**Background**

A builder of automation cells sells from a catalogue to foundries and machine shops. Its customers load machines, move castings and hold parts against grinding belts by hand. It needs a floor-standing six-axis industrial robot arm for this work. The controller is a separate cabinet on a three-phase 380 V supply and is not part of this job.

**Goals**

- Carry 50 kg, with its centre of gravity up to 200 mm in front of the tool face and 100 mm off that face's axis.
- Reach 2,146 mm from the vertical axis to the wrist centre.
- Serve machines all round: a full turn about the base, 180° each way.
- Turn at 110°/s or more at the three main joints, and at 190°/s or more at the three wrist joints.
- Return to a point within ±0.15 mm at the tool face.
- Run 12,000 hours, at a quarter of top speed on average, before an overhaul. Grease is changed without dismantling.
- Still know its position after a power cut, even while any back-up supply is being changed.

**Constraints**

- 400 arms a year, at a works cost of at most €15,000 each without the controller.
- At most 650 kg, so that a customer's hoist can place it.
- The foot, with its connections, stands within 750 × 750 mm.
- Floor: four M20 anchors on a 450 mm square, as in the builder's existing cells.
- Tool face: ISO 9409-1-100-6-M8.
- Indoors, 0 to 45 °C, in grinding dust and coolant splash. Neither may reach gears or bearings.
- ISO 10218-1 applies. If the controller fails, a mechanical stop must end the turn about the base from full speed at full reach.

**Design reasoning**

**What 50 kg asks of each joint**

I number the joints J1 to J6 from the floor up. The payload weighs 490 N. The tool face lies 220 mm beyond J5, so the load sits 420 mm out and 100 mm aside, 432 mm from J5. That is 212 N m, and the hand adds about 16. J5 and J4 therefore need 228 N m and are rated at 280 and 330. J6 needs 490 × 0.1 = 49 N m and has 190.

At J3 the payload gives about 715 N m, and forearm and hand (33 kg, estimated) some 290. The drive is rated at 1,400. At J2, with everything stretched out, the payload gives 490 × 2.36 = 1,160 N m and the links about 1,750 by estimate. That makes 2,900 against 3,100, the tightest static case. So small a margin can't rest on estimates: the links' masses must be summed from the model before release, and if they come out higher, J2 needs a balancer or a larger reducer.

J1 lifts nothing but must accelerate about 680 kg m²: 580 for load and links, and ½ × 6 × 0.049² × 120² = 100 for its motor's rotor. Its peak of 4,900 N m gives 7.2 rad/s², so it reaches 150°/s in about 0.4 s.

**Lengths, and no second lever**

The wrist centre lies 220 + 900 + √(1,014² + 160²) = 2,146.5 mm from the vertical axis.

A parallel linkage could keep the J3 drive down at the shoulder. Motor and reducer weigh 35 kg, so J2 would be spared 35 × 9.81 × 0.9 = 309 N m. That is a tenth of its load, for another lever, more pivots to seal and less travel. I put the J3 drive on its axis. A balancer at J2 is also left out, provided that the reducer proves to carry the load without one.

**Turning the wrist from behind the elbow**

Motors in the wrist would be simpler to gear. But three of them weigh 18 kg, which at the wrist centre costs J3 181 N m, and their cables would twist at J4. They stand behind the elbow instead. Three pinions drive three wheels on the forearm axis: the front one turns J4's hollow reducer, the middle one a tube shaft for J5, the rear one a shaft inside that tube for J6. Mitre gears turn both drives through the corner. No cable crosses J4. The price is more gears, and wrist joints whose motions the controller must uncouple.

The tube shaft is steel and the forearm aluminium. Over 628 mm between bearings and 25 K of warming they differ by about 0.16 mm. So the rear bearing alone locates the shaft, and the front one has 0.5 mm or more to float each way.

**Motors and reducers**

All six reducers are bought cycloidal units with their own main bearings, because ±0.15 mm leaves little room for play. At 3,000 rpm the overall ratios of 120, 121, 138, 83, 72 and 49 allow the rated 150, 149, 130, 215, 250 and 365°/s. The motors' rated torques, 35, 35, 14.3 and three times 4.8 N m, exceed each joint's rated torque once multiplied by these ratios. J1 and J2 share one motor type and the wrist joints another, which helps the price. Every motor has a brake.

**Cables through a full turn**

J1's motor stands 125 mm beside the axis, so that the reducer can be hollow and the cables rise through a 62 mm sleeve. Clamped just above that sleeve, they would have 273 mm of straight run, and half a turn would twist them by 659°/m. The clamp therefore sits on the back of the shoulder drum, 640 mm up. The free run becomes 525 mm and the twist 343°/m, within the 360°/m of torsion-rated robot cable.

**A stop that allows 360°**

A fixed block would cost travel: a 26 mm dog and a 28 mm stop at 228 mm radius take about 14°. Here the dog tips a pivoted lever to either side, and the axis stops 1.5° past its half turn.

On each side of the lever stands a steel crush cup. At the stop, the drive's peak torque presses on the lever with 4,900 / 0.214 = 23 kN, 82 mm from its pin. The cup stands 64 mm from the pin and bears 29 kN, or 108 MPa in its 3 mm wall. S235 bears that. A run at full speed brings 2.3 kJ. The cup should fold at about 95 kN, so it needs 24 mm of its 38 mm depth, and 35 mm if the drive still pushed at its peak. But after about 25 mm the dog slips past the lever, so even with the drive cut off there is next to no margin. The folding load is an estimate to be tested. Cup and dog are then renewed without lifting the robot.

A failed controller may not cut the drive. The cup therefore needs a thicker wall that folds at about 135 kN, which ends such a run in 2,330 / (135 − 29) = 22 mm; lever, pin and dog must be recalculated for four tenths more load. This and the changes named below to the J2 and J3 stops, the grease points and the tool flange are still missing from the model and hold up its release.

**Iron below the elbow, aluminium beyond**

At 400 a year, sand castings suit the price: moderate patterns, hollow shapes and milling mainly on the seats. Base, turret, stop ring and lower arm are ductile iron, which is stiff and cheap where weight costs little torque. The lower arm is a closed box with 10 mm walls. At its upper cable port the section modulus is roughly 150 cm³, so J2's full peak of 7,800 N m gives about 52 MPa, and up to three times that at the port's edge, where fatigue is still to be calculated.

Beyond J3 the castings are A356-T6. In iron, those roughly 30 kg would become 80 and add about 500 N m at J2, past its rating. Most deep walls have 1 to 1.2° of draft.

Gears are 16MnCr5, hobbed or milled, carburised and tumbled. I leave out tooth grinding for the price and allow a tenth of the module as backlash in the main meshes. Four identical mitre shafts serve J6.

**Grit, grease and a lost supply**

Lip seals close the shafts, O-rings the six reducer seats, and liquid sealant the flat joints. Twenty screw plugs let old grease out and new grease in. Four of them lie under the lower arm's two hub covers, and one behind the tool.

The drives stay in the cabinet. The connector box behind the pedestal holds a power and a signal socket, and a battery board with places for two cells. Each is to have its own diode, so that one cell keeps the encoders counting while the other is changed.

**Building it, and getting back in**

The J1 unit is built upside down, so that its screws go in from above, then turned over on eye bolts. J1's motor, J2's reducer and the lower arm follow. J2 and J3 motors slide in with their input gears, and come out again with the arm in place. Their brakes leave with them and the arm would fall, so it must first hang from the customer's hoist, and the service manual must say so. The elbow arrives complete with its wrist gears. The forearm slides over the two shafts, and the finished wrist plugs on: pilot first, then the outer spline, then the inner one. The harness follows, laid straight with J1 at zero.

**Check against the brief**

- Payload and its offset: to be tested. Rated torque suffices at every joint but J2, where about 2,900 of 3,100 N m isn't proof until the masses are summed. J4's bearing moment must be confirmed with its supplier.
- Reach: met, 2,146 mm.
- Full turn: met, ±180°. Cable life at 343°/m is to be tested.
- Speed: met by the ratios, 130°/s at the slowest main joint and 215°/s at the slowest wrist joint. But 110°/s takes 2,200 rpm at J2 and 2,530 at J3, whose motors give their rated torque only up to 1,500 and 2,000. Their torque curves must be checked there.
- Repeatability: to be tested. The unground J1 mesh has 0.25 mm of play, which is 0.25 / 92.5 / 42 × 2,366 = 0.15 mm at the tool face when the load reverses, half the band allowed. If the test fails, these gears must be ground.
- 12,000 hours: to be tested. The small mitre bearings are estimated at 16,000 h.
- Grease change: missed in part. Joints and motors stay together, but two hub covers and the tool come off to reach five of the plugs. The covers need sealed caps over their plugs, and J6's outlet must move to the flange's rim.
- Position after a power cut: to be tested. The board has places for two cells; its circuit is still to be drawn.
- Mass: met, about 550 kg.
- Foot: met, about 585 × 650 mm, with 278 mm left beside the sockets for plugs and cables.
- Anchors: met.
- Tool face: met in its bolt circle, threads, recess and pin hole, but missed at the rim, which is 138 mm across and must be turned down to the standard's 125 h8.
- 0 to 45 °C, dust and splash: to be tested.
- ISO 10218-1 and the J1 stop: missed as drawn, and to be tested with the thicker cups. The J1 stop isn't sure to end a run at full speed even if the drive is cut off. The stops of J2 and J3 are meant to hold their drives' peak torque, which their lugs have yet to be calculated for, but would not absorb a run at full speed (about 1.8 kJ at J2, rotor included). Only the controller's limits prevent that, a trade-off I made for short, simple stops and can't keep: if they fail, the arm could break through. Both joints need crush cups in place of urethane, with stroke and lugs still to be worked out, perhaps at the cost of some travel.
- Cost at 400 a year: not costed; drives, castings and machining must be priced against the €15,000 before release. Sand castings, unground teeth and shared motors serve it.

design.py (build123d, millimetres) builds the pieces and their assembly, and ends with product, the parts list, where each made piece names the folder of its shop programs. Its other words: bodies: what moves as one, the first standing still; joins: how the copies of a body hold; joints: a tree, each at 0 in the pose drawn; stops: copies that meet at the end of a range; couples: gears, screws, belts and cables; followers: pushed along until they touch; cables: drawn only; order: each copy with the way it comes from, and how far; show: about six seconds of the product at work; stands: false if it is held, hung or bolted down; mounted: what a wall, door or bench holds; pushed: stays until it is moved on; yearly: how many are made in a year; spec: the ratings, loads, sizes and flows of such a product; drives: what moves each axis; tools: tool points with their payload; tolerances: datums, sizes and fits that matter, by piece. Part 1 of 5:

FILE: design.py
"""Six-axis floor robot: 50 kg payload, 2146 mm reach, three wrist motors behind the elbow."""
import functools
import math
from typing import NamedTuple

from build123d import *


# ---------------------------------------------------------------- axes and pose
J2_X, J2_Z, ARM, OFFSET, FOREARM, HAND = -220, 610, 900, 160, 1014, 220
J1_POSE, J2_POSE, J3_POSE, J5_POSE = -97.5, 9.3, -16, 83.3

HERE, FLIP = Location(), Rot(180, 0, 0)
OUT, IN = Rot(90, 0, 0), Rot(-90, 0, 0)  # z toward the lower arm's side, and away from it
FWD, BACK = Rot(0, -90, 0), Rot(0, 90, 0)  # z toward the wrist, and away from it
J2_AXIS = Pos(J2_X, 0, J2_Z) * OUT  # in the turret
J3_AXIS = Pos(0, 0, ARM) * OUT  # in the lower arm
J4_AXIS = Pos(0, 0, OFFSET) * FWD  # in the elbow housing


def polar(r, angle):
    return r * math.cos(math.radians(angle)), r * math.sin(math.radians(angle))


def circle(r, count, first=0.0, centre=(0, 0)):
    return [(centre[0] + x, centre[1] + y) for x, y in (polar(r, first + 360 * k / count) for k in range(count))]


def corners(dx, dy, centre=(0, 0)):
    return [(centre[0] + i * dx, centre[1] + j * dy) for i, j in ((1, 1), (-1, 1), (-1, -1), (1, -1))]


def groups(r, step, count=4, first=90):
    """Three groups of screws, which pass between a reducer's three cranks."""
    return [polar(r, first + 120 * n + (k - (count - 1) / 2) * step) for n in range(3) for k in range(count)]


class Holes(NamedTuple):
    """Holes along z of 'at', from 'start' to 'end'. A tapped one is drilled three pitches deeper."""
    name: str
    at: Location
    spots: list
    start: float
    end: float
    d: float
    kind: str = "drill"  # drill, tap or ream
    head: tuple = ()  # counterbore: diameter, depth
    sink: float = 0  # countersink diameter
    fine: float = 0  # pitch, if not coarse
    broken: tuple = ()  # where along z its mouths lie open to the hand, and have their edge broken
    rim: float = 0  # chamfer round the counterbore

    @property
    def pitch(self):
        return self.fine or PITCH[self.d]

    @property
    def way(self):
        return math.copysign(1, self.end - self.start)

    @property
    def open_mouths(self):
        """Each as its z, and the way into the hole from there."""
        return [(z, self.way if abs(z - self.start) < abs(z - self.end) else -self.way) for z in self.broken]


class Seat(NamedTuple):
    """A machined stepped bore along z of 'at': it opens at 'start', and each step is (radius, floor)."""
    name: str
    at: Location
    start: float
    steps: list
    sealed: tuple = ()  # the steps that an O-ring or a lip seal enters


class Gear(NamedTuple):
    module: float
    teeth: int
    z0: float
    z1: float
    angle: float = 20

    @property
    def r(self):
        return self.module * self.teeth / 2

    @property
    def tip(self):
        return self.r + self.module

    @property
    def root(self):
        return self.r - 1.25 * self.module

    @property
    def minor(self):
        """The bore of a hub on this spline."""
        return self.r - self.module

    @property
    def backlash(self):
        """Taken off each tooth."""
        return max(0.05 * self.module, 0.04)


class Key(NamedTuple):
    """DIN 6885 key: its seat is 'shaft' deep in the shaft and 'hub' deep in the hub."""
    width: float
    height: float
    length: float
    shaft: float
    hub: float


class Socket(NamedTuple):
    """A motor's angle socket, and the plug on it."""
    d: float
    pitch: float
    block: float
    neck: float
    plug: float


class Motor(NamedTuple):
    frame: float
    flute: float
    length: float
    flange: float
    pilot: float
    bolt_circle: float
    screw: float
    shaft: float
    shaft_length: float
    shoulder: float
    key: Key
    end_screw: float
    power: Socket
    plugs: int  # 1: the plugs point toward the flange, -1: away from it


class Reducer(NamedTuple):
    """Two-stage cycloidal unit along its joint's axis; spans are (from, to)."""
    hub: float  # carrier radius
    carrier: tuple
    bore: list  # the carrier's inside
    body: float  # case radius, which is its pilot
    case: tuple
    rim: float
    flange: tuple
    seal: float  # middle of the O-ring groove
    ratio: float


PITCH = {3: 0.5, 4: 0.7, 5: 0.8, 6: 1, 8: 1.25, 10: 1.5, 12: 1.75, 16: 2}
CLEAR = {3: 3.4, 4: 4.5, 5: 5.5, 6: 6.6, 8: 9, 10: 11, 12: 13.5, 16: 17.5}
CAP_HEAD = {3: (5.5, 2.5), 4: (7, 3), 5: (8.5, 4), 6: (10, 5), 8: (13, 6), 10: (16, 8), 12: (18, 10), 16: (24, 14)}  # ISO 4762: head, key
SUNK_HEAD = 2.24  # ISO 10642, times the thread
PLAY, END_PLAY, LEAD_IN, DRAFT = 0.04, 0.5, 0.5, 1.2  # PLAY: on the diameter of a slip fit, taken off the shaft; END_PLAY: of a shaft between its two stops
SLIP, TIGHT = PLAY / 2, 0.005  # on the radius; TIGHT is a bearing seat's interference (k5, N6)
BREAK = 0.5  # chamfer on the cut edges of the large castings that a hand meets; the small pieces are tumbled
KEY, LONG_KEY = Key(5, 5, 16, 3, 2.3), Key(5, 5, 32, 3, 2.3)
PLUG_D, PLUG_PITCH, SPOT_FACE = 8, 1, 15  # DIN 908 grease plugs
EYE_D, EYE_THREAD, EYE_SEAT = 16, 30, 36  # lifting eyes
DOWEL_D, DOWEL_LENGTH, SCRIBE = 8, 20, (1, 4.5)  # SCRIBE: width of a zero line, and its length on a rim
DIAMOND, DIAMOND_D, DIAMOND_PRESS = (3.3, 5.2), 7.98, 0.01  # a locating pin: half diagonals of its relief, its head (f7), and the interference on the radius of its shank (p6)


def dowel(at, spot, z, way):
    return Holes("dowel", at, [spot], z, z + way * (DOWEL_LENGTH / 2 + 0.5), DOWEL_D, "ream")


def lifting_eyes(spots, start, spot_face=0, out=()):
    """For DIN 580 eye bolts, which are taken out before the robot runs."""
    return Holes("lifting eye", HERE, spots, start, start - spot_face - EYE_THREAD, EYE_D, "tap", (EYE_SEAT, spot_face) if spot_face else (), broken=(start - spot_face, *out), rim=max(spot_face - BREAK, 0))


def ports(name, at, spots, start, end, head=()):
    return Holes(name, at, spots, start, end, PLUG_D, "tap", head, fine=PLUG_PITCH)


def clamp_eye(r):
    return r + CLAMP_TAB, r + CLAMP_T + 0.2


# ---------------------------------------------------------------- bought drives
# The reducers are RV units of the classes 200C, 320E, 160N, 42N (hollow at J4) and 25N, each with its own pair of main bearings; their input gears come loose, and run in the robot's bearings.
M23, M40, SOCKET_BACK = Socket(23, 1, 26, 12, 28), Socket(40, 1.5, 42, 16, 52), 40
BIG_MOTOR = Motor(180, 42, 275, 18, 114.3, 200, 12, 35, 79, 8, Key(10, 8, 56, 5, 3.3), 8, M40, 1)
MID_MOTOR = Motor(150, 35, 235, 14, 110, 165, 10, 28, 58, 8, Key(8, 7, 40, 4, 3.3), 8, M23, 1)
WRIST_MOTOR = Motor(100, 21, 198, 10, 95, 115, 8, 19, 40, 6, Key(6, 6, 25, 3.5, 2.8), 6, M23, -1)
J1_RV = Reducer(120, (216, 316), [(41, 216), (41, 283), (47.5, 283), (47.5, 285), (50 - TIGHT, 285), (50 - TIGHT, 295), (50.5, 297), (50.5, 308), (60, 308), (60, 316)], 142, (226, 316), 177, (282, 302), 309, 42)
J2_RV = Reducer(120, (26, 135), [(29, 26), (29, 84), (15.5, 84), (15.5, 121), (22, 121), (22, 135)], 142, (52, 116), 162.5, (75, 97), 64, 121)
J3_RV = Reducer(84, (58, 152), [(23, 58), (23, 102), (12.5, 102), (12.5, 140), (18, 140), (18, 152)], 98, (77, 142), 119, (112, 130), 100, 138)
J4_RV = Reducer(60, (248, 301), [(26, 248), (26, 301)], 66, (264, 303), 80, (264, 296), 299.5, 31)
J5_RV = Reducer(56, (44, 104), [(23, 44), (23, 49), (14.5, 49), (14.5, 104)], 66, (50, 104), 86, (75, 87), 66, 35)
J6_RV = Reducer(42, (132, 198), [(18, 132), (18, 153), (10.5, 153), (10.5, 198)], 50, (134, 194), 64, (150, 160), 142, 41)
CORD, CORD_GROOVE = 2.5, (2, 3.4)  # O-rings: groove depth and width
RING_LEAD = (1.6 * math.tan(math.radians(30)), 1.6)  # their lead-in, and that of a lip seal's bore: width and depth
J1_CARRIER_BOLTS, J1_CASE_BOLTS = groups(96, 18), circle(165, 16, 11.25)
J2_CARRIER_BOLTS, J2_CASE_BOLTS = groups(96, 18), circle(152, 16, 11.25)
J3_CARRIER_BOLTS, J3_CASE_BOLTS = groups(57, 22), circle(109, 16, 11.25)
J4_CARRIER_BOLTS, J4_CASE_BOLTS = circle(48, 8, 22.5), circle(74, 24, 7.5)
J5_CARRIER_BOLTS, J5_CASE_BOLTS = groups(46, 26, 3, 60), circle(78, 16, 11.25)
J6_CARRIER_BOLTS, J6_CASE_BOLTS = circle(22, 6), circle(58, 16, 11.25)
DOWEL_AT = {"J1": (0, 110), "J2": (0, 110), "J3": (0, 74), "J4": (48, 0), "J5": (46, 0), "J6": polar(34, 30), "wrist": (0, 46)}  # one clocks each carrier, and one the wrist
BEARINGS = {"61801": (12, 21, 5), "6001": (12, 28, 8), "61802": (15, 24, 5), "61902": (15, 28, 7), "61803": (17, 26, 5), "6006": (30, 55, 13), "61807": (35, 47, 7), "61810": (50, 65, 7), "61811": (55, 72, 9), "61816": (80, 100, 10),
            "J5 main": (110, 126, 8)}
# The J5 reducer's own pair of angular-contact bearings takes the hand's tilting moment, and the cheek's bearing steadies the far side
MAIN_BEARINGS = {"J5": (54, 86)}
SEALS = {"Sleeve": (70, 85, 8), "Forearm": (50, 65, 8), "J4 wheel": (35, 47, 7), "Tube": (20, 26, 4), "Quill": (30, 47, 7), "Mitre": (12, 19, 5), "Cheek": (55, 63, 5)}  # shaft, bore, width
CIRCLIPS = {11: (10.5, 1, 1.8, 3.3), 12: (11.5, 1, 1.7, 3.3), 17: (16.2, 1, 2.3, 3.8), 30: (28.6, 1.5, 3.5, 5), 32: (30.3, 1.5, 3.6, 5.2), 50: (47, 2, 5.1, 6.9)}  # DIN 471: groove, thickness, width, lugs
SNAP_RING = (26.8, 1.2, 1.75)  # for a bore of 26, without lugs: groove, thickness, width
LOCK_WASHERS = {6: (6.1, 11.8, 1.6), 8: (8.1, 14.8, 2)}  # DIN 127 B
BUFFER, BIG_BUFFER, BUFFER_PLATE = (50, 32, 20), (50, 50, 20), 3  # urethane blocks, each bonded to a steel plate
END_WASHERS = {6: (22, 2), 8: (44, 4)}
CLAMP_R, SMALL_CLAMP_R, TRUNK_R, CLAMP_T, CLAMP_WIDTH, CLAMP_TAB = 14, 10, 20, 2, 20, 16  # P-clips; CLAMP_TAB: from the screw to the bundle
LUG_WIDTH, LUG_T, LUG_LENGTH, LUG_TUBE, LUG_BORE, LUG_BARREL, LUG_HOLE = 10, 1.7, 23, 5.5, 3.8, 8, 6.4  # earth lugs
SOCKET_FLANGE_T, SOCKET_FRONT, SOCKET_REAR = 4.5, 26, 15  # the base's two sockets
MARK, MARK_BOLTS, MARK_SCRIBE = (30, 18, 10), [(8.5, 0), (-8.5, 0)], 0.5  # zero marks; each faces a second one, or a line on the next link

# ---------------------------------------------------------------- base
PLATE, PLATE_CORNER, PLATE_UNDER, PLATE_TOP, PAD_TOP, FOOT = 570, 100, 6, 30, 34, 150
ANCHOR = 225
PEDESTAL_TOP, NOTCHES, NOTCH_WIDTH, NOTCH_FLOOR, NOTCH_R, NOTCH_FIRST = 246, 16, 34, 211, 179, 14.5
PEDESTAL = [(0, 10), (275, 10), (275, PLATE_TOP), (241, PLATE_TOP, 26), (200.5, 146, 55), (198.5, PEDESTAL_TOP), (0, PEDESTAL_TOP)]
DECK_UNDER, DECK_TOP = 194, 222
BASE_MOUTH = 226
BASE_ROOM = [(0, 0), (BASE_MOUTH, 0), (224, 36, 20), (186, 144, 40), (182, DECK_UNDER + 3, 14), (118, DECK_UNDER + 3), (115, DECK_UNDER), (0, DECK_UNDER)]
BASE_WELL = [(0, DECK_TOP), (167, DECK_TOP, 6), (169, PEDESTAL_TOP + 1), (0, PEDESTAL_TOP + 1)]
LOW_BOX_FRONT, LOW_BOX_WIDTH, LOW_BOX_TOP, BOX_WALL = -298, 258, 145, 12
BOX_WIDTH, BOX_Y, BOX_TOP, DUCT_WIDTH, DUCT_TOP = 284, (246, 354), 180, 200, 158
# J1 stop: the dog swings the lever against either cup, which lets the axis go 1.5 degrees past its half turn each way.
# A cup bears the drive's peak torque unharmed. Run into at full speed and reach (2 kJ), it folds at about 95 kN over 20 mm, and is renewed.
LEVER_Y, LEVER_Z, LEVER_WIDTH, LEVER_PIN, LEVER_EYE, LEVER_SWING = 322, 182, 28, 40, 29, 23
LEVER_STEPS, LEVER_TIP = [(-LEVER_EYE, 44), (24, 62), (58, 88)], 110  # from where, counted from the pivot, and how high
LEVER_SEAT, LEVER_BOSS, LEVER_PRESS = LEVER_Z - 38, (38, 138), 0.025  # the pin's floor; half width and underside of its boss; its interference on the radius
BLOCK_X, BLOCK_Y, BLOCK_TOP = (52, 100), (260, 332), 216
CUP_R, CUP_LENGTH, CUP_WALL, CUP_FLOOR, CUP_REACH = 16, 42, 3, 4, 64
CUP = [(CLEAR[8] / 2, 0), (CUP_R, 0), (CUP_R, CUP_LENGTH - 1), (CUP_R - 1, CUP_LENGTH), (CUP_R - CUP_WALL, CUP_LENGTH), (CUP_R - CUP_WALL, CUP_FLOOR), (CLEAR[8] / 2, CUP_FLOOR)]
CUP_SEATS = [Pos(0, LEVER_Y, LEVER_Z + 2 + CUP_R) * Rot(0, 0, side * LEVER_SWING) * Pos(side * (LEVER_WIDTH / 2 + CUP_LENGTH), -CUP_REACH) * Rot(0, 0, 90 + 90 * side) * Plane.YZ.location for side in (1, -1)]
MERLONS = [NOTCH_FIRST + (k + 0.5) * 360 / NOTCHES for k in range(NOTCHES)]
MARK_R = 197.5
BASE_MARK = Rot(0, 0, MERLONS[2]) * Pos(MARK_R, 0, PEDESTAL_TOP - MARK[1] / 2) * Plane.YZ.location
DRAIN, DRAIN_R = Rot(0, 0, MERLONS[0]) * Pos(MARK_R, 0, 207) * Plane.YZ.location, 100  # J1's old grease leaves through the deck, to a plug on a milled flat
SOCKET_PANEL = Pos(BOX_WIDTH / 2 + 2, 300, 106) * Plane.YZ.location  # on the box's end
BATTERY_PANEL = Pos(0, BOX_Y[1] + 1, 96) * IN  # on the box's back
SOCKET_PLATE, SOCKET_WINDOW, BATTERY_PLATE, BATTERY_WINDOW, PANEL_T = (100, 148), (78, 112), (150, 110), (122, 82), 4
SOCKET_PLATE_BOLTS, BATTERY_PLATE_BOLTS = corners(44, 66), corners(68, 48)
POWER_AT, POWER_FLANGE, POWER_BODY, POWER_CUT, POWER_BOLTS = (-15, 0), (43, 140), (43, 117), (35, 108), corners(16, 65)  # rectangular housing, size 24 B
SIGNAL_AT, SIGNAL_FLANGE, SIGNAL_BARREL, SIGNAL_CUT, SIGNAL_BOLTS = (26, 0), 35, 30, 24, corners(13.5, 13.5)
BOARD, BOARD_T, BOARD_BOLTS, STANDOFF = (110, 70), 1.6, corners(50, 30), 10
CELLS, HOLDER_PEGS, HOLDER_PEG_D = [(-17, 12), (-17, -12)], [(2.75, 6), (49.23, -6)], 2.64  # Keystone 2460 holders for AA cells, by their plus pins
CLAMP_WEB = (14, DUCT_WIDTH / 2, 254, 268)  # across half of the duct's mouth, in reach from the battery window
SLEEVE_R, SLEEVE_FLANGE, SLEEVE_BOLTS = 35, 8, circle(44, 4, 45)
BASE_SEATS = [Seat("carrier pilot", HERE, DECK_TOP, [(J1_RV.hub, J1_RV.carrier[0])]), Seat("sleeve pilot", HERE, DECK_UNDER, [(SLEEVE_R, J1_RV.carrier[0])]),
              Seat("lever pivot", Pos(0, LEVER_Y), LEVER_Z, [(LEVER_PIN / 2, LEVER_SEAT)])]
EARTH_SEAT = PLATE_TOP - 1
BASE_HOLES = [
    Holes("anchor", HERE, corners(ANCHOR, ANCHOR), PAD_TOP, -1, 24, broken=(PAD_TOP, 0)),  # M20 anchors
    Holes("floor dowel", HERE, [(268, 100), (-100, -268)], PLATE_TOP, PLATE_UNDER - 1, 8, "ream", broken=(PLATE_TOP, PLATE_UNDER)),
    Holes("carrier", HERE, J1_CARRIER_BOLTS, J1_RV.carrier[0], DECK_UNDER - 1, CLEAR[16]),
    Holes("sleeve", HERE, SLEEVE_BOLTS, DECK_UNDER, DECK_UNDER + 13, 6, "tap"),
    dowel(HERE, DOWEL_AT["J1"], J1_RV.carrier[0], -1),
    Holes("drain", HERE, [polar(DRAIN_R, MERLONS[0])], J1_RV.carrier[0], DRAIN.position.Z - 1, 8),
    Holes("drain", DRAIN, [(0, 0)], 0, DRAIN_R - MARK_R, PLUG_D - PLUG_PITCH),
    ports("J1 grease outlet", DRAIN, [(0, 0)], 0, -10),
    Holes("knock-out", HERE, [(0, LEVER_Y)], LEVER_SEAT, LEVER_BOSS[1] - 1, 10),
    *[Holes("cup", seat, [(0, 0)], 0, -14, 8, "tap") for seat in CUP_SEATS],
    lifting_eyes(corners(255, 160), PLATE_TOP, 1, out=(0,)),  # through the feet, so that the base can be hung either way up
    Holes("zero mark", BASE_MARK, MARK_BOLTS, 0, -9, 4, "tap"),
    Holes("socket plate", SOCKET_PANEL, SOCKET_PLATE_BOLTS, 0, -10, 5, "tap"),
    Holes("battery plate", BATTERY_PANEL, BATTERY_PLATE_BOLTS, 0, -10, 5, "tap"),
    Holes("earth", HERE, [(272, 0)], PLATE_TOP, PLATE_TOP - 17, 8, "tap", head=(20, PLATE_TOP - EARTH_SEAT), rim=BREAK),  # spot-faced and left bare, for the installer's lead
    Holes("bonding", HERE, [polar(72, 150)], DECK_UNDER, DECK_UNDER + 11, 6, "tap"),  # on the deck's machined underside
    Holes("cable clamp", IN, [(25, 8 - BATTERY_PANEL.position.Z)], CLAMP_WEB[3], CLAMP_WEB[2] - 1, 8, "tap"),
]
SLEEVE_TOP = 378
SLEEVE = [(32, DECK_UNDER - SLEEVE_FLANGE), (52, DECK_UNDER - SLEEVE_FLANGE), (52, DECK_UNDER), (SLEEVE_R - SLIP, DECK_UNDER), (SLEEVE_R - SLIP, SLEEVE_TOP - 5),
          (SLEEVE_R - 2.2, SLEEVE_TOP), (32, SLEEVE_TOP), (31, SLEEVE_TOP - 1), (31, DECK_UNDER - SLEEVE_FLANGE + 1)]
SLEEVE_HOLES = [Holes("flange", HERE, SLEEVE_BOLTS, DECK_UNDER - SLEEVE_FLANGE, DECK_UNDER + 1, CLEAR[6])]
LEVER_BORE = Seat("eye", HERE, LEVER_STEPS[0][1], [(LEVER_PIN / 2, 0)])
PIVOT_TOP = LEVER_STEPS[0][1] + 0.3
PIVOT = [(0, LEVER_SEAT - LEVER_Z), (LEVER_PIN / 2 - 1, LEVER_SEAT - LEVER_Z), (LEVER_PIN / 2 + LEVER_PRESS, LEVER_SEAT - LEVER_Z + 3), (LEVER_PIN / 2 + LEVER_PRESS, -1), (LEVER_PIN / 2 - 2 * SLIP, -0.5),
         (LEVER_PIN / 2 - 2 * SLIP, PIVOT_TOP - LEAD_IN), (LEVER_PIN / 2 - LEAD_IN, PIVOT_TOP), (0, PIVOT_TOP)]
PIVOT_HOLE = Holes("end screw", HERE, [(0, 0)], PIVOT_TOP, PIVOT_TOP - 16, 8, "tap")

# ---------------------------------------------------------------- turret
# The gears are cut to size, with a tenth of the module as backlash in each mesh, which leaves room for the quench, and are tumbled smooth after it.
RING_Z, RING_R, RING_RIB, RING_PAD_TOP = (250, J1_RV.flange[0]), 186, 191, 272
# The dog is a hardened steel block, which is renewed without lifting the robot: a tenon in the ring takes the blow, and two screws keep its foot down.
AT_DOG, DOG_SEAT, DOG_TOP, DOG_ROOT = Rot(0, 0, 180), 180, 280, 5.5
DOG_EARS, DOG_BODY, DOG_NOSE, DOG_NOSE_TOP = (197, 62), (205, 34), (243, 13), 272  # how far out, and half width
TENON, TENON_PLAY, TENON_CHAMFER = (14, 13), 0.1, 3.5  # depth and half width of its slot
DOG_FACE, DOG_BOLTS = AT_DOG * Pos(DOG_SEAT, 0, 265) * Plane.YZ.location, [(50, 0), (-50, 0)]
DOG_HOLES = Holes("screws", DOG_FACE, DOG_BOLTS, DOG_EARS[0] - DOG_SEAT, -1, CLEAR[10], head=(17, 10))
RING_SEATS = [Seat("case pilot", HERE, RING_Z[1], [(J1_RV.body + 0.1, RING_Z[0])])]
RING_MARK = Rot(0, 0, MERLONS[2] - 90) * Pos(MARK_R, 0, RING_Z[0] + MARK[1] / 2) * Plane.YZ.location  # over the base's mark at J1 = 0
RING_HOLES = [Holes("case", HERE, J1_CASE_BOLTS, RING_Z[0], RING_Z[1] + 1, CLEAR[12], head=(20, 13)), Holes("jacking", HERE, circle(164, 2, 90), RING_Z[0], RING_Z[1] - 7, 8, "tap"),
              Holes("zero mark", RING_MARK, MARK_BOLTS, 0, -9, 4, "tap"), Holes("dog", DOG_FACE, DOG_BOLTS, 0, -20.5, 10, "tap")]
RING_POCKET = (13, 8)  # round the jacking holes: radius, depth
TURRET_UNDER, TURRET_LAND, SKIRT_R, SKIRT_TOP, DISC_R, DISC_TOP, WELL_R, WELL_FLOOR = J1_RV.flange[1], 180, 235, 322, 204, 372, 72, 370
SKIRT_CAM = [(-130, -150), (-122, -214, 20), (-88, -238, 20), (94, -238, 15), (168, -162), (100, -100)]
DISC = [(0, TURRET_UNDER), (TURRET_LAND, TURRET_UNDER), (TURRET_LAND + 2, TURRET_UNDER + 2), (DISC_R, TURRET_UNDER + 2), (DISC_R, DISC_TOP - 4, 10),
        (WELL_R + 2, DISC_TOP - 0.5), (WELL_R, WELL_FLOOR), (0, WELL_FLOOR)]  # its top and the skirt's slope, to leave the sand
J1_PORTS = [polar(108, 130), polar(108, 350)]
DRUM_R, DRUM_Z, DRUM_RIM = 185, (-30, 115), 14
DRUM_FOOT = [(-149, -109), (-90, -194), (10, -262), (60, -272), (150, -272), (150, -108), (0, 0)]
DRUM_POCKET = [(-138, -101), (-80, -184, 20), (-4, -236, 10), (136, -236, 10), (136, -103), (0, 0)]
FOOT_CORE, FOOT_CORE_FLOOR = [(-10, -190, 8), (4, -226, 8), (126, -226, 8), (126, -138, 8), (70, -176)], 92
POT_R, POT_ROOT, POT_FACE, POT_FLOOR, GROOVE_FLOOR = 140, 145, -2, 20, 32  # the pot's wall thickens toward the drum, which feeds its floor
RIB = [(-75, 380), (-75, 640), (-40, 640), (116, 541, 60), (186, 465, 90), (186, 360), (77, 360), (77, 465, 34), (-50, 465, 20), (-50, 380)]
RIB_Z, RIB_PAD = (48, 75), (139, 433, 54, 26, 6)
TRUNK_TOP, TRUNK_PAD, TRUNK_PAD_ROOT = 640, (-16, 32, -16, 16, 8), 22  # a pad on the drum's back, whose clamp holds the whole harness on the J1 axis
TRUNK_CLAMP = Plane((-clamp_eye(TRUNK_R)[1], -clamp_eye(TRUNK_R)[0], TRUNK_TOP), (0, 1, 0), (1, 0, 0)).location
DISC_CLAMPS = [((150, 30), -90), ((-97, 119), -127)]  # for the J1 and J2 cables: screw, and the way to the eye
STAND_AT, STAND_TOP, STAND_SIDE, STAND_T = polar(125, 67.5), 460, 172, 20
STAND = [(0, 360), (66, 360), (66, DISC_TOP - 4.5), (52, DISC_TOP, 8), (52, 410, 20), (78, STAND_TOP - STAND_T + 1), (0, STAND_TOP - STAND_T + 1)]
STAND_BORE, STAND_MOUTH = 38, 54  # its hollow follows the flare
STAND_ROOM = [(0, J1_RV.case[1] + 1), (STAND_BORE, J1_RV.case[1] + 1), (STAND_BORE, 414, 30), (STAND_MOUTH, 436, 12), (STAND_MOUTH, STAND_TOP + 1), (0, STAND_TOP + 1)]
J2_STOPS, J2_STOP_R, J2_STOP_Z = ((232.5, 1), (7.5, -1)), (182, 232), 167  # the buffers' faces lie on radii, 3 degrees beyond the range; and the side that the lug stands on
J2_STOP_T, J2_STOP_ROOT = (30, 60), 160  # the drum's foot backs the front lug; the rear one stands on the rim alone, and is thicker
J2_BUFFER_SEATS = [J2_AXIS * Rot(0, 0, angle) * Pos(sum(J2_STOP_R) / 2, side * BIG_BUFFER[2], J2_STOP_Z - BIG_BUFFER[1] / 2) * (OUT if side > 0 else IN) for angle, side in J2_STOPS]
J2_MARK_X = -20
J2_MARK = Pos(J2_X + J2_MARK_X, -102, J2_Z + DRUM_R + 2)
GEAR_ROOF, SLEEVE_SEAL_Z, SEAL_BOSS = 350, 364, (52, 375)
DRUM_EYE, DISC_EYES = (J2_X, -46), [(136, -114), (-83, 156)]  # a three-leg sling on these lifts the robot, with its arm leaning back
TURRET_SEATS = [
    Seat("J1 case pilot", HERE, TURRET_UNDER, [(J1_RV.body, J1_RV.case[1] + 2)], (0,)),
    Seat("centre bearing and seal", HERE, GEAR_ROOF, [(BEARINGS["61816"][1] / 2 - TIGHT, GEAR_ROOF + BEARINGS["61816"][2] + END_PLAY), (47.5, SLEEVE_SEAL_Z - 2),  # the shoulder meets the outer ring alone
                                                     (SEALS["Sleeve"][1] / 2, SLEEVE_SEAL_Z + SEALS["Sleeve"][2]), (SLEEVE_R + 3, SEAL_BOSS[1])], (2,)),
    Seat("J1 motor pilot", Pos(*STAND_AT), STAND_TOP, [(BIG_MOTOR.pilot / 2, STAND_TOP - 5)]),
    Seat("J2 case pilot", J2_AXIS, DRUM_Z[1], [(166, J2_RV.flange[0]), (J2_RV.body, J2_RV.case[0] - 2)], (1,)),
    Seat("J2 motor pilot", J2_AXIS, POT_FACE, [(BIG_MOTOR.pilot / 2, POT_FLOOR)]),
]
TURRET_HOLES = [
    Holes("J1 case", HERE, J1_CASE_BOLTS, TURRET_UNDER, TURRET_UNDER + 24, 12, "tap"),
    Holes("J1 motor", Pos(*STAND_AT), circle(BIG_MOTOR.bolt_circle / 2, 4, 45), STAND_TOP, STAND_TOP - STAND_T - 1, 12, "tap", broken=(STAND_TOP - STAND_T,)),
    Holes("J2 case", J2_AXIS, J2_CASE_BOLTS, J2_RV.flange[0], GROOVE_FLOOR - 1, 12, "tap"),
    Holes("J2 motor", J2_AXIS, circle(BIG_MOTOR.bolt_circle / 2, 4, 45), POT_FACE, POT_FLOOR + 1, 12, "tap"),
    Holes("limit cam", HERE, [polar(220, a) for a in (20, 140, 275)], SKIRT_TOP, TURRET_UNDER + 1, 8, "tap", broken=(SKIRT_TOP - 1, TURRET_UNDER + 2)),
    Holes("rib pad", OUT, [(RIB_PAD[0], RIB_PAD[1] + k) for k in (-14, 14)], RIB_Z[1] + RIB_PAD[4], RIB_Z[1] - 8, 6, "tap", broken=(RIB_Z[1] + RIB_PAD[4],)),
    *[Holes("buffer", seat, [(0, 0)], 0, -16, 8, "tap") for seat in J2_BUFFER_SEATS],
    Holes("zero mark", J2_MARK, MARK_BOLTS, 0, -9, 4, "tap"),
    Holes("cable clamp", TRUNK_CLAMP, [(0, 0)], 0, -16, 8, "tap"),
    Holes("motor cable clamp", HERE, [spot for spot, _ in DISC_CLAMPS], DISC_TOP, DISC_TOP - 16, 8, "tap"),
    lifting_eyes([DRUM_EYE], J2_Z + DRUM_R, 2.5),
    lifting_eyes(DISC_EYES, DISC_TOP),
    ports("J1 grease", HERE, J1_PORTS, DISC_TOP, GEAR_ROOF - 1),
    ports("J2 grease", J2_AXIS, [(0, 112), (0, -112)], POT_FACE, POT_FLOOR + 1),
]
# J1 gears. The pinion is measured from its motor's flange.
# The centre gear and the reducer's input run as one between two bearings: the lower, in the carrier, bears their weight, and the upper stops them from rising.
CENTRE_GEAR, J1_PINION = Gear(2.5, 74, 319, 344), Gear(2.5, 26, 114, 141)
SUN_TOP, SUN_R, SUN_BOLTS, CENTRE_SEAT = 322, 58, circle(50, 6), BEARINGS["61816"][0] / 2 + TIGHT
CENTRE_BEARINGS = (GEAR_ROOF, J1_RV.bore[4][1])
J1_INPUT = [(37, 280), (39.5, 280), (39.5, 283.5), (CENTRE_SEAT, 284.5), (CENTRE_SEAT, 295), (42.5, 295), (42.5, 297), (46, 297), (46, 310), (SUN_R - SLIP, 310), (SUN_R - SLIP, SUN_TOP), (37, SUN_TOP)]
CENTRE_GEAR_BLANK = [(SUN_R + LEAD_IN, CENTRE_GEAR.z0), (CENTRE_GEAR.tip, CENTRE_GEAR.z0), (CENTRE_GEAR.tip, CENTRE_GEAR.z1), (42.5, CENTRE_GEAR.z1), (42.5, GEAR_ROOF), (CENTRE_SEAT, GEAR_ROOF),
                     (CENTRE_SEAT, GEAR_ROOF + 9), (39.5, GEAR_ROOF + 9.5), (36.5, GEAR_ROOF + 9.5), (36.5, SUN_TOP), (SUN_R, SUN_TOP), (SUN_R, CENTRE_GEAR.z0 + LEAD_IN)]
CENTRE_GEAR_HOLES = [Holes("sun", HERE, SUN_BOLTS, CENTRE_GEAR.z1, SUN_TOP - 1, CLEAR[6], head=(11, 7))]
J2_INPUT = [(17.5, 6), (28, 6), (28, 83), (15, 83), (15, 120), (4.5, 120), (4.5, 78), (17.5, 78)]
J3_INPUT = [(14, 46), (22, 46), (22, 101), (12, 101), (12, 139), (4.5, 139), (4.5, 97), (14, 97)]

# ---------------------------------------------------------------- lower arm
# Sections: height, half width, half width of the outer face; then, outward from the middle plane: inner face, its edge, the outer edge, outer face
ARM_ROWS = [(20, 142, 100, 158, 176, 305, 365), (85, 121, 89, 162, 181, 305, 365), (160, 103, 76, 173, 195, 303, 363), (290, 87, 59, 190, 211, 301, 360), (430, 78, 50, 198, 218, 290, 350),
            (560, 76, 48, 195, 215, 279, 335), (690, 80, 49, 185, 203, 261, 314), (790, 92, 55, 168, 185, 240, 292), (880, 108, 64, 152, 163, 216, 268)]
ARM_EDGE, ARM_WALL, HUB_BLEND, SLANT_EDGE = 14, 10, 8, 4
HUB2_R, HUB2_FLANGE, HUB2_POCKET, HUB2_LEDGE, HUB2_WEB = 145, (176, 119, 127), 135, 208, 160
HUB3_R, HUB3_FLANGE, HUB3_FACE, HUB3_WEB, HUB3_ROOM = 112, (119, 146, 154), 176, 169, 68
SLANT2, SLANT3 = (220, -92, 0.52), (HUB3_FACE + 2, 935, -0.62)  # where each slant begins, and its slope
SCOOP = (100, 47, 752, 172)  # the scoop under the elbow hub: radius, half width and height of its end, floor
SCOOP_CORED = 792  # the beam's hollow runs up both cheeks of the scoop as far as this
ARM_PADS = [(210, 84, 30, 368), (688, 84, 30, 332)]  # height, length, width, face
J2_LUG, J3_BLOCK, J3_POINTER = (9.5, 189, 227, 120), (66, 736, 148), (158, 14, 150, 172)  # the lug's sides lie on radii: its half angle, from, to, face
ZERO_PIN = (-146, 0)  # at J3 = 0 a pin of 8 passes through the pointer into the elbow's cheek
J3_STOP, J3_STOP_R, J3_STOP_WIDTH, J3_STOP_Z = 132, (163, 197), 30, 173  # the elbow's lug, which strikes with the forearm up
J3_BRACKET = (-208, -176, 14, 44, J3_STOP_Z)  # and its bracket, which strikes with the forearm down
J3_STOPS, J3_STOP_FACE, J3_STOP_T = (83, -178), 139, 34  # the forearm is stopped 3 degrees beyond its range, on two buffers inside the arm
J3_BUFFER_Z = J3_STOP_FACE + 2 + BUFFER[1] / 2
J3_BUFFER_SEATS = [J3_AXIS * Rot(0, 0, J3_STOPS[0]) * Pos(sum(J3_BRACKET[:2]) / 2, J3_BRACKET[2] - BUFFER[2], J3_BUFFER_Z) * IN,
                   J3_AXIS * Rot(0, 0, J3_STOP + J3_STOPS[1]) * Pos(sum(J3_STOP_R) / 2, -J3_STOP_WIDTH / 2 - BUFFER[2], J3_BUFFER_Z) * IN]
ARM_PORTS, PORT_R, PORT_BOSS = [(320, 253, 88), (600, 243, 80)], 22, 29  # cable ports in the rear face: height, place across, face
POST, POST_CLAMP, POST_EARTH = (21, 55, 56, 16), 44, (14, 46)  # a post beside each port carries its clamp: from and to beside the port, length, thickness
POSTS = [OUT * Pos(face, z, y - CLAMP_R - CLAMP_T - 0.2) for z, y, face in ARM_PORTS]  # on their machined faces; the lower post stands under its port, and the upper one over it
POST_SIDES, POST_ROOT, POST_EDGE, POST_BREAK = (-1, 1), -20, 2, 12  # its edges are broken from POST_BREAK outward
WINDOWS = ((54, 226, 306), (36, 186, 274))  # the beam is open into the shoulder's pocket and into the scoop: half width, from, to
COVER2_R, COVER2_T, KIDNEY, COVER2_BOLTS = 130, 6, (96, 60, 27, 8), circle(123, 3, 30)
COVER3_R, COVER3_TOP, COVER3_BOLTS = 80, 186, circle(73.5, 4, 45)
ARM_SEATS = [
    Seat("J2 carrier pilot", OUT, HUB2_FLANGE[1], [(J2_RV.hub, J2_RV.carrier[1])]),
    Seat("J2 screw seat", OUT, HUB2_LEDGE, [(116, HUB2_WEB)]),
    Seat("J3 carrier pilot", J3_AXIS, HUB3_FLANGE[1], [(J3_RV.hub, J3_RV.carrier[1])]),
    Seat("J3 screw seat", J3_AXIS, HUB3_FACE, [(COVER3_R + 0.2, HUB3_FACE - 1), (HUB3_ROOM, HUB3_WEB)]),
]
WEB_RELIEF = (72, 42)  # cast hollows in the middle of both webs


def post_draft(x):
    return (x - POST_ROOT) * math.tan(math.radians(DRAFT))


def post_back(x):
    return post_draft(x) - POST[3] - 1


ARM_HOLES = [
    Holes("J2 carrier", OUT, J2_CARRIER_BOLTS, J2_RV.carrier[1], HUB2_WEB + 1, CLEAR[16]),
    Holes("J3 carrier", J3_AXIS, J3_CARRIER_BOLTS, J3_RV.carrier[1], HUB3_WEB + 1, CLEAR[12]),
    dowel(OUT, DOWEL_AT["J2"], J2_RV.carrier[1], 1),
    dowel(J3_AXIS, DOWEL_AT["J3"], J3_RV.carrier[1], 1),
    ports("J2 grease", OUT, [(50, 0), (-50, 0)], HUB2_WEB - 3, J2_RV.carrier[1] + 2),
    ports("J3 grease", J3_AXIS, [(26, 0), (-26, 0)], HUB3_WEB - 3, J3_RV.carrier[1] + 2),
    Holes("shoulder cover", OUT, COVER2_BOLTS, HUB2_LEDGE, HUB2_LEDGE - 12, 5, "tap"),
    Holes("elbow cover", J3_AXIS, COVER3_BOLTS, HUB3_FACE - 1, HUB3_FACE - 12, 4, "tap"),
    *[Holes("dress pack", OUT, [(27, z), (-27, z)], face, face - 9, 6, "tap", broken=(face,)) for z, _, _, face in ARM_PADS],
    Holes("zero pin", J3_AXIS, [ZERO_PIN], J3_POINTER[3], J3_POINTER[2] - 1, 8, "ream", broken=J3_POINTER[2:]),
    *[Holes("buffer", seat, [(0, 0)], 0, -16, 8, "tap") for seat in J3_BUFFER_SEATS],
    *[Holes("cable clamp", post, [(POST_CLAMP, side * (CLAMP_R + CLAMP_TAB))], 0, -POST[3] - 2, 8, "tap", broken=(post_back(POST_CLAMP),)) for post, side in zip(POSTS, POST_SIDES)],
    Holes("bonding", POSTS[0], [(POST_EARTH[0], -POST_EARTH[1])], 0, -POST[3] - 2, 6, "tap", broken=(post_back(POST_EARTH[0]),)),
]
COVER2_HOLES = [Holes("rim", HERE, COVER2_BOLTS, COVER2_T, -1, CLEAR[5], sink=5 * SUNK_HEAD)]
COVER3 = [(0, COVER3_TOP - 3), (HUB3_ROOM, COVER3_TOP - 3), (HUB3_ROOM, HUB3_FACE - 1), (COVER3_R, HUB3_FACE - 1), (COVER3_R, COVER3_TOP - 1.5), (COVER3_R - 1.5, COVER3_TOP), (0, COVER3_TOP)]
COVER3_HOLES = [Holes("rim", HERE, COVER3_BOLTS, COVER3_TOP, HUB3_FACE - 2, CLEAR[4], sink=4 * SUNK_HEAD)]

# ---------------------------------------------------------------- elbow; lengths along the forearm count forward from J3
CASE_SIDE = [(-207, 96, 16), (-190, 62, 16), (-92, 62, 14), (-92, 306, 14), (-167, 306, 22), (-207, 268, 22)]
CASE_Z, CASE_EDGE = (-122, 135), 9
CASE_ROOM, CASE_ROOM_Z = [(-191, 100, 10), (-180, 73, 10), (-102, 73, 9), (-102, 298, 9), (-165, 298, 10), (-191, 272, 10)], (-110, 112)
FEED_RIB, FEED_RIB_Z = [(-100, -86), (-128, -114), (-100, -114)], (226, 286)  # in the room's corner: the cheek feeds the motor pads through it
CHEEK = [(-202, 100), (-186, 39, 30), (-124, -50), (60, 0), (60, 120), (-14, 142, 120), (-95, 205, 110), (-99, 280), (-150, 280)]
CHEEK_T, BOSS3_R, BOSS3_Z, BOSS3_RING, POT3_R, POT3_FACE, POT3_FLOOR = 22, 135, 84, (128, 143), 108, 38, 55
BRIDGE, BRIDGE_FACE = [(-98, -44), (-176, 68), (-100, 68), (-100, 142), (-62, 112, 60), (0, 104)], 46  # joins the J3 pot to the case's back and bottom
EAR = (150, 17, -45)
TOP_RAILS, TOP_RAIL, TOP_RIMS = (150, 114), (178, 18, 311), (104, -116)  # two rails across the top, between two rims
MOTOR_FACE, GEAR_FLOOR, CASE_FACE, CASE_MOUTH, CASE_RING = 84, 102, 209, 84, 106
# Wrist drive gears. Wheels are measured from J3, pinions from the motors' flanges.
J4_WHEEL, J5_WHEEL, J6_WHEEL = Gear(2, 80, 155, 171), Gear(2, 74, 137, 151), Gear(2, 30, 106, 122)
J4_PINION, J5_PINION, J6_PINION = Gear(2, 30, 68, 84), Gear(2, 36, 52, 68), Gear(2, 25, 21, 41)
STAGES = {"J4": (J4_WHEEL, J4_PINION, -28.8), "J5": (J5_WHEEL, J5_PINION, 28.8), "J6": (J6_WHEEL, J6_PINION, 101)}  # and where the motor stands, from the top
MOTOR_AT = {axis: polar(wheel.r + pinion.r, angle) for axis, (wheel, pinion, angle) in STAGES.items()}
NOSE_BOLTS, NOSE_BACK, NOSE_STEP, NOSE_END, NOSE_WALL, NOSE_R = circle(91, 12, 15), 199, 244, 262, 230, 80
TAIL_BEARING, TAIL_BOSS, PAD_HALF = 94, 24, WRIST_MOTOR.frame / 2 + 4  # the boss closes the bearing's seat behind
CASE_PORTS, CASE_PORT_FACE = [(14, -52), (-42, -22)], 90
ELBOW_SEATS = [
    Seat("J3 case pilot", OUT, BOSS3_RING[1], [(121, J3_RV.flange[0]), (J3_RV.body, J3_RV.case[0] - 2)], (1,)),
    Seat("J3 motor pilot", OUT, POT3_FACE, [(MID_MOTOR.pilot / 2, POT3_FLOOR)]),
    Seat("nose pilot", J4_AXIS, CASE_FACE, [(CASE_MOUTH, 176)]),
    Seat("inner shaft bearing", J4_AXIS, GEAR_FLOOR + 1, [(BEARINGS["61902"][1] / 2, TAIL_BEARING), (12.5, TAIL_BEARING - 2)]),
    *[Seat(f"{axis} motor pilot", J4_AXIS * Pos(*MOTOR_AT[axis]), MOTOR_FACE, [(WRIST_MOTOR.pilot / 2, MOTOR_FACE + 4), (pinion.tip + 2, GEAR_FLOOR + 7)]) for axis, (_, pinion, _) in STAGES.items()],
]
ELBOW_HOLES = [
    Holes("J3 case", OUT, J3_CASE_BOLTS, J3_RV.flange[0], J3_RV.flange[0] - 19.5, 10, "tap"),
    Holes("J3 motor", OUT, circle(MID_MOTOR.bolt_circle / 2, 4, 45), POT3_FACE, POT3_FACE + 19, 10, "tap"),
    Holes("nose", J4_AXIS, NOSE_BOLTS, CASE_FACE, CASE_FACE - 14, 6, "tap"),
    Holes("wrist motors", J4_AXIS, [s for at in MOTOR_AT.values() for s in circle(WRIST_MOTOR.bolt_circle / 2, 4, 45, at)], MOTOR_FACE, GEAR_FLOOR + 3, 8, "tap"),
    ports("gear case grease", J4_AXIS, CASE_PORTS, CASE_PORT_FACE, GEAR_FLOOR + 2),
    ports("J3 grease", OUT, [(0, 84), (0, -84)], POT3_FACE, POT3_FLOOR + 1),
    Holes("cable clamp", OUT, [polar(EAR[0], EAR[2])], CASE_Z[1], CASE_Z[1] - CHEEK_T - 1, 8, "tap", broken=(CASE_Z[1],)),
    Holes("zero pin", OUT, [ZERO_PIN], CASE_Z[1], CASE_Z[1] - 14, 8, "ream", broken=(CASE_Z[1],)),
    Holes("tooling", OUT, [(-166, 30)], CASE_Z[1], CASE_Z[1] - CHEEK_T - 1, 9, broken=(CASE_Z[1], CASE_Z[1] - CHEEK_T)),
    Holes("top rails", HERE, [(-s, y) for s in TOP_RAILS for y in (-78, 78)], TOP_RAIL[2], TOP_RAIL[2] - 7, 6, "tap", broken=(TOP_RAIL[2],)),
]

NOSE_BEARINGS, NOSE_SEAT, NOSE_CLIP = (NOSE_BACK, 236), BEARINGS["61810"][1] / 2 - TIGHT, 243  # they carry the J4 input and its wheel
NOSE = [(NOSE_SEAT + LEAD_IN, NOSE_BACK), (CASE_MOUTH - 1, NOSE_BACK), (CASE_MOUTH - SLIP, NOSE_BACK + 1), (CASE_MOUTH - SLIP, CASE_FACE), (102, CASE_FACE), (102, 219), (98, 221), (98, NOSE_STEP - 1), (97, NOSE_STEP),
        (NOSE_R, NOSE_STEP), (NOSE_R, NOSE_END - 1), (NOSE_R - 1, NOSE_END), (J4_RV.hub + 1, NOSE_END), (J4_RV.hub, NOSE_END - 1), (J4_RV.hub, J4_RV.carrier[0]), (NOSE_SEAT + LEAD_IN, J4_RV.carrier[0]),
        (NOSE_SEAT, J4_RV.carrier[0] - LEAD_IN), (NOSE_SEAT, NOSE_BEARINGS[1]), (NOSE_SEAT - 2, NOSE_BEARINGS[1]), (NOSE_SEAT - 2, NOSE_BACK + 7), (NOSE_SEAT, NOSE_BACK + 7), (NOSE_SEAT, NOSE_BACK + LEAD_IN)]
J4_MARK = Pos(0, -(NOSE_R - 2), (NOSE_STEP + NOSE_END) / 2) * OUT
NOSE_HOLES = [
    Holes("housing", HERE, NOSE_BOLTS, NOSE_STEP, CASE_FACE - 1, CLEAR[6], head=(11, 12)),
    Holes("carrier", HERE, J4_CARRIER_BOLTS, NOSE_BACK, J4_RV.carrier[0] + 1, CLEAR[10], head=(18, NOSE_WALL - NOSE_BACK)),
    dowel(HERE, DOWEL_AT["J4"], J4_RV.carrier[0], -1),
    Holes("zero mark", J4_MARK, MARK_BOLTS, 0, -9, 4, "tap"),
]
J4_WEB, J4_SUN, J4_SUN_R, J4_SUN_BOLTS = 161, 178, 35, circle(30, 6)
# A lip seal in the J4 wheel keeps the gear case's grease out of the forearm. The tube shaft's rear bearing lies in front of it, between a shoulder and the reducer's input
TUBE_BEARING, TUBE_SEAT = J4_SUN - 0.1 - BEARINGS["61807"][2], BEARINGS["61807"][1] / 2 - TIGHT
J4_SEAL_SEAT, J4_SEAL_END = SEALS["J4 wheel"][1] / 2, J4_WEB + SEALS["J4 wheel"][2]
J4_INPUT = [(20.5, J4_SUN), (J4_SUN_R - SLIP, J4_SUN), (J4_SUN_R - SLIP, 190), (27, 190), (27, NOSE_BACK), (25 + TIGHT, NOSE_BACK), (25 + TIGHT, J4_RV.carrier[0]), (25, J4_RV.carrier[0]), (25, 313), (23.2, 317), (20.5, 317)]
J4_WHEEL_BLANK = [(60, J4_WHEEL.z0), (J4_WHEEL.tip, J4_WHEEL.z0), (J4_WHEEL.tip, J4_WHEEL.z1), (40, J4_WHEEL.z1), (40, J4_SUN + 3), (J4_SUN_R + LEAD_IN, J4_SUN + 3), (J4_SUN_R, J4_SUN + 3 - LEAD_IN), (J4_SUN_R, J4_SUN),
                  (24, J4_SUN), (TUBE_SEAT, J4_SUN - LEAD_IN), (TUBE_SEAT, TUBE_BEARING), (22, TUBE_BEARING),
                  (22, J4_SEAL_END), (J4_SEAL_SEAT, J4_SEAL_END), (J4_SEAL_SEAT, J4_WEB + RING_LEAD[1]), (J4_SEAL_SEAT + LEAD_IN, J4_WEB), (60, J4_WEB)]
J4_WHEEL_HOLES = [Holes("sun", HERE, J4_SUN_BOLTS, J4_WEB, J4_SUN + 1, CLEAR[5])]
J5_HUB_END, J6_HUB_END = 158, 126

# ---------------------------------------------------------------- forearm and its two shafts
FOREARM_START, FOREARM_FLANGE, JOINT = J4_RV.flange[1], (84, 312), 836
SQUARE, SQUARE_CORNER, SQUARE_BACK, SQUARE_FRONT, SQUARE_BOLTS = 116, 22, 809, 857, corners(43, 43)
SQUARE_COLLAR, WRIST_PILOT, WRIST_WASHER = (48, SQUARE_BACK - 9), 30, (13, 24, 2.5)  # outside the collar the flange's back is machined, for the washers
# The tube shaft's front bearing holds it in line while the wrist goes on. Its outer ring floats, with END_PLAY on each side; the rear bearing alone locates the shaft
FRONT_BEARING = JOINT - WRIST_PILOT - END_PLAY - BEARINGS["61807"][2]
J4_ROOM, FOREARM_SEAL_Z = J4_RV.case[1] + 1, J4_RV.case[1] + 3
# J4's grease goes in at the gear case, and through the nose bearings and the reducer to a plug on a milled flat under the flange
FOREARM_PORT = Pos(1.5 - FOREARM_FLANGE[0], 0, J4_ROOM + 1) * FWD * Rot(0, 0, 90)
FOREARM_SKIN = [(0, FOREARM_START), (FOREARM_FLANGE[0], FOREARM_START), (FOREARM_FLANGE[0], FOREARM_FLANGE[1]), (66, FOREARM_FLANGE[1]), (66, FOREARM_FLANGE[1] + 6), (61, 356), (58, 382), (58, 386), (55, 388), (51, 418), (51, 722),
                (37, 772, 12), (37, SQUARE_COLLAR[1] - 4, 6), (*SQUARE_COLLAR, 2), (SQUARE_COLLAR[0], SQUARE_BACK + 5), (0, SQUARE_BACK + 5)]
FOREARM_ROOM = [(0, FOREARM_START - 1), (29, FOREARM_START - 1), (29, 318), (52, 320, 6), (52, 334, 20), (42, 400, 40), (42, 718, 40), (24, 772, 30), (21, 790), (21, JOINT + 1), (0, JOINT + 1)]
FOREARM_LUGS, FOREARM_LUG = (414, 652), (38, 24, 68)
FOREARM_SEATS = [Seat("J4 case pilot", HERE, FOREARM_START, [(J4_RV.body, J4_ROOM), (SEALS["Forearm"][1] / 2, FOREARM_SEAL_Z + SEALS["Forearm"][2])], (0, 1)),
                 Seat("wrist pilot and front bearing", HERE, JOINT, [(BEARINGS["6006"][1] / 2, JOINT - WRIST_PILOT), (BEARINGS["61807"][1] / 2, FRONT_BEARING - END_PLAY)])]
J4_LINE = ((0, 1 - FOREARM_FLANGE[0]), (0, -2 - FOREARM_FLANGE[0]), FOREARM_START, FOREARM_START + SCRIBE[1])  # in line with the nose's mark at J4 = 0
FOREARM_HOLES = [
    Holes("case", HERE, J4_CASE_BOLTS, FOREARM_START, FOREARM_FLANGE[1] + 1, CLEAR[6]),
    Holes("wrist", HERE, SQUARE_BOLTS, JOINT, SQUARE_BACK - 1, CLEAR[12]),
    dowel(HERE, DOWEL_AT["wrist"], JOINT, -1),
    ports("J4 grease outlet", FOREARM_PORT, [(0, 0)], 0, -10),
    Holes("J4 passage", FOREARM_PORT, [(0, 0)], 0, -25, 4),
    Holes("dress pack", FWD, [(s + k, 0) for s in FOREARM_LUGS for k in (-9, 9)], FOREARM_LUG[2], FOREARM_LUG[2] - 12, 6, "tap", broken=(FOREARM_LUG[2],)),
]

# ---------------------------------------------------------------- wrist; lengths count from the wrist centre
WRIST_FACE, NECK_R, BOSS_R, WRIST_CHEEK, WRIST_FLANGE = FOREARM - JOINT, 38, 40, 60, (66, 28, 47)
WRIST_NECK = [(0, 0), (NECK_R, 0), (NECK_R, 136, 15), (57, FOREARM - SQUARE_FRONT), (57, WRIST_FACE), (0, WRIST_FACE)]
WRIST_BANDS = [(BOSS_R + 0.5, -44), (BOSS_R + 3, -41), (BOSS_R + 3, -27), (BOSS_R + 0.5, -24), (BOSS_R + 0.5, -7), (BOSS_R + 2.5, -5), (BOSS_R + 2.5, 5), (BOSS_R + 0.5, 7)]
WRIST_BOSS = [(0, -WRIST_CHEEK), (BOSS_R, -WRIST_CHEEK), *WRIST_BANDS, (BOSS_R + 0.5, 12, 6), (53, 21.5, 6), (55, WRIST_FLANGE[1] - 1, 1.5),  # the cone closes the carrier's screw holes
              (WRIST_FLANGE[0] - 4, WRIST_FLANGE[1], 3), (WRIST_FLANGE[0] - 3, 37), (WRIST_FLANGE[0], 38), (WRIST_FLANGE[0], WRIST_FLANGE[2]), (0, WRIST_FLANGE[2])]
NECK_LUG, NECK_LUG_Y = [(48, 20), (56, 48, 3), (72, 48, 3), (81, 20)], (-13, -1)
NECK_PORT = (53, NECK_R + 4, 2)  # the J5 grease outlet under the neck, between the quill's bearings: place, boss, depth of its spot face
J5_MARK = Pos(102, 62, 0) * IN * Rot(0, 0, 90)  # beside the rim of the swinging ring
# Mitre gears and their bearings. A mitre's z0 and z1 are the cone distances of its toe and heel.
# Behind each lies a shim that is chosen, from 0.3 to 0.7, to set its mounting distance.
BIG_MITRE, SMALL_MITRE, SHIM = Gear(2, 24, 25.5, 24 * math.sqrt(2)), Gear(2, 17, 16, 17 * math.sqrt(2)), 0.5
SMALL_BEARINGS, SMALL_SEAT, SMALL_SHOULDER, SMALL_GEAR, SMALL_END = (22, 70), BEARINGS["6001"][1] / 2 - TIGHT, 12.5, (85, 95), 97.5
FRONT_SEAT, REAR_SEAT = [(z, z + BEARINGS["6001"][2]) for z in SMALL_BEARINGS]
# The shaft in the quill carries no spur gear: its rear bearing is a thin one, with a circlip behind it.
THIN_SEAT, THIN_CLIP, QUILL_BORE = BEARINGS["61801"][1] / 2 - TIGHT, REAR_SEAT[0] + BEARINGS["61801"][2], 8.5
MITRE_SEAL_END, MITRE_SEAL_SEAT = REAR_SEAT[0] - 1, SEALS["Mitre"][1] / 2 - TIGHT  # a lip seal in front of that bearing keeps J5's grease out of the long shafts
MITRE_SEAL_Z = MITRE_SEAL_END - SEALS["Mitre"][2]
QUILL_BEARINGS, QUILL_CLIP, QUILL_SEAL_Z, QUILL_NECK, QUILL_END, QUILL_LAND, QUILL_ROOM = (35, 79), 92, 96, 105, 138, (25.8, 31), 28
# The quill's front bearing stands close behind the mitre; a spacer leads the mitre's thrust on to the rear one
QUILL_SPACER_Z, QUILL_SPACER_R, QUILL_SPACER_BORE = (QUILL_BEARINGS[0] + BEARINGS["6006"][2], QUILL_BEARINGS[1]), 18.5, 15.1
QUILL_SPACER = [(QUILL_SPACER_BORE, QUILL_SPACER_Z[0]), (QUILL_SPACER_R, QUILL_SPACER_Z[0]), (QUILL_SPACER_R, QUILL_SPACER_Z[1]), (QUILL_SPACER_BORE, QUILL_SPACER_Z[1])]
SMALL_SPLINE, QUILL_SPLINE = Gear(0.5, 21, SMALL_GEAR[0], SMALL_END, 25), Gear(0.8, 35, 114, QUILL_END, 25)
WHEEL_BEARING, WHEEL_SHOULDER, WHEEL_KEY, WHEEL_CLIP, COVER_BEARING = J5_RV.carrier[0] - BEARINGS["6006"][2], 48, 72, 98, 105.5
# The three cartridges of the small mitres: where the flange begins and ends
CARTRIDGE_PILOT, CARTRIDGE_R, CARTRIDGE_END, CARTRIDGE_NECK, CARTRIDGE_BOLTS = 19, 27.5, 80, 16.5, circle(23, 4, 45)
TRUNNION_FLANGE, CROSS_FLANGE, UPRIGHT_FLANGE = (WRIST_CHEEK, CARTRIDGE_END), (72, CARTRIDGE_END), (46, 52)
TRUNNION_CONE, GREASE_WAY = (1.8, 3.2), (6, CARTRIDGE_NECK + 0.2)  # the cone spreads the cheek seal's lip: width, length; a slot along a cartridge: width, floor
CHEEK_BEARING = CARTRIDGE_END - BEARINGS["61811"][2]
CHEEK_SEAL_Z, CHEEK_LIP = CHEEK_BEARING - RING_LEAD[1] - SEALS["Cheek"][2], (44, WRIST_CHEEK + 2)  # the seal is pressed home against a lip
WRIST_SEATS = [
    Seat("quill bearings", BACK, WRIST_FACE, [(BEARINGS["6006"][1] / 2, QUILL_BEARINGS[0]), QUILL_LAND]),
    Seat("J5 carrier pilot", IN, WRIST_FLANGE[2], [(J5_RV.hub, J5_RV.carrier[0])]),
    Seat("mitre wheel bearing", IN, J5_RV.carrier[0], [(BEARINGS["6006"][1] / 2, WHEEL_BEARING), (QUILL_LAND[0], QUILL_ROOM - 1)]),
    Seat("trunnion pilot", OUT, WRIST_CHEEK, [(CARTRIDGE_PILOT, 30)]),
]
WRIST_HOLES = [
    Holes("forearm", BACK, SQUARE_BOLTS, WRIST_FACE, FOREARM - SQUARE_FRONT - 1, 12, "tap"),
    Holes("J5 carrier", IN, J5_CARRIER_BOLTS, J5_RV.carrier[0], J5_RV.carrier[0] - 17.5, 10, "tap"),
    Holes("trunnion", OUT, CARTRIDGE_BOLTS, WRIST_CHEEK, WRIST_CHEEK - 12, 4, "tap"),
    dowel(BACK, DOWEL_AT["wrist"], WRIST_FACE, -1),
    dowel(IN, DOWEL_AT["J5"], J5_RV.carrier[0], -1),
    Holes("zero mark", J5_MARK, MARK_BOLTS, 0, -9, 4, "tap"),
    ports("J5 grease outlet", FLIP, [(NECK_PORT[0], 0)], NECK_PORT[1], BEARINGS["6006"][1] / 2 - 1, (SPOT_FACE, NECK_PORT[2])),
]
SPUR, IDLER, CROSS, GEAR_BAY = Gear(1.5, 30, *SMALL_GEAR), Gear(1.5, 26, SMALL_GEAR[0], 95.8), 72, 84
IDLER_AT, PIN_D, PIN_Z = (math.sqrt((SPUR.r + IDLER.r) ** 2 - (CROSS / 2) ** 2), -CROSS / 2), 8, (72, 102)  # the idler's pin stands in the cheek and in the cover
FORK_CHEEK, FORK_R, FORK_RING, OVAL_R, OVAL_ROOM, OVAL_TOP = (66, 92), 56, (86, 50, J5_RV.flange[0]), 54.5, 44, 107
FORK_BLOCK, FORK_BLOCK_Y, FORK_BLOCK_Z, FORK_BOSS_R, RING_STEP = 124, (-68, 74), (100, 130), 68, (72, 2)
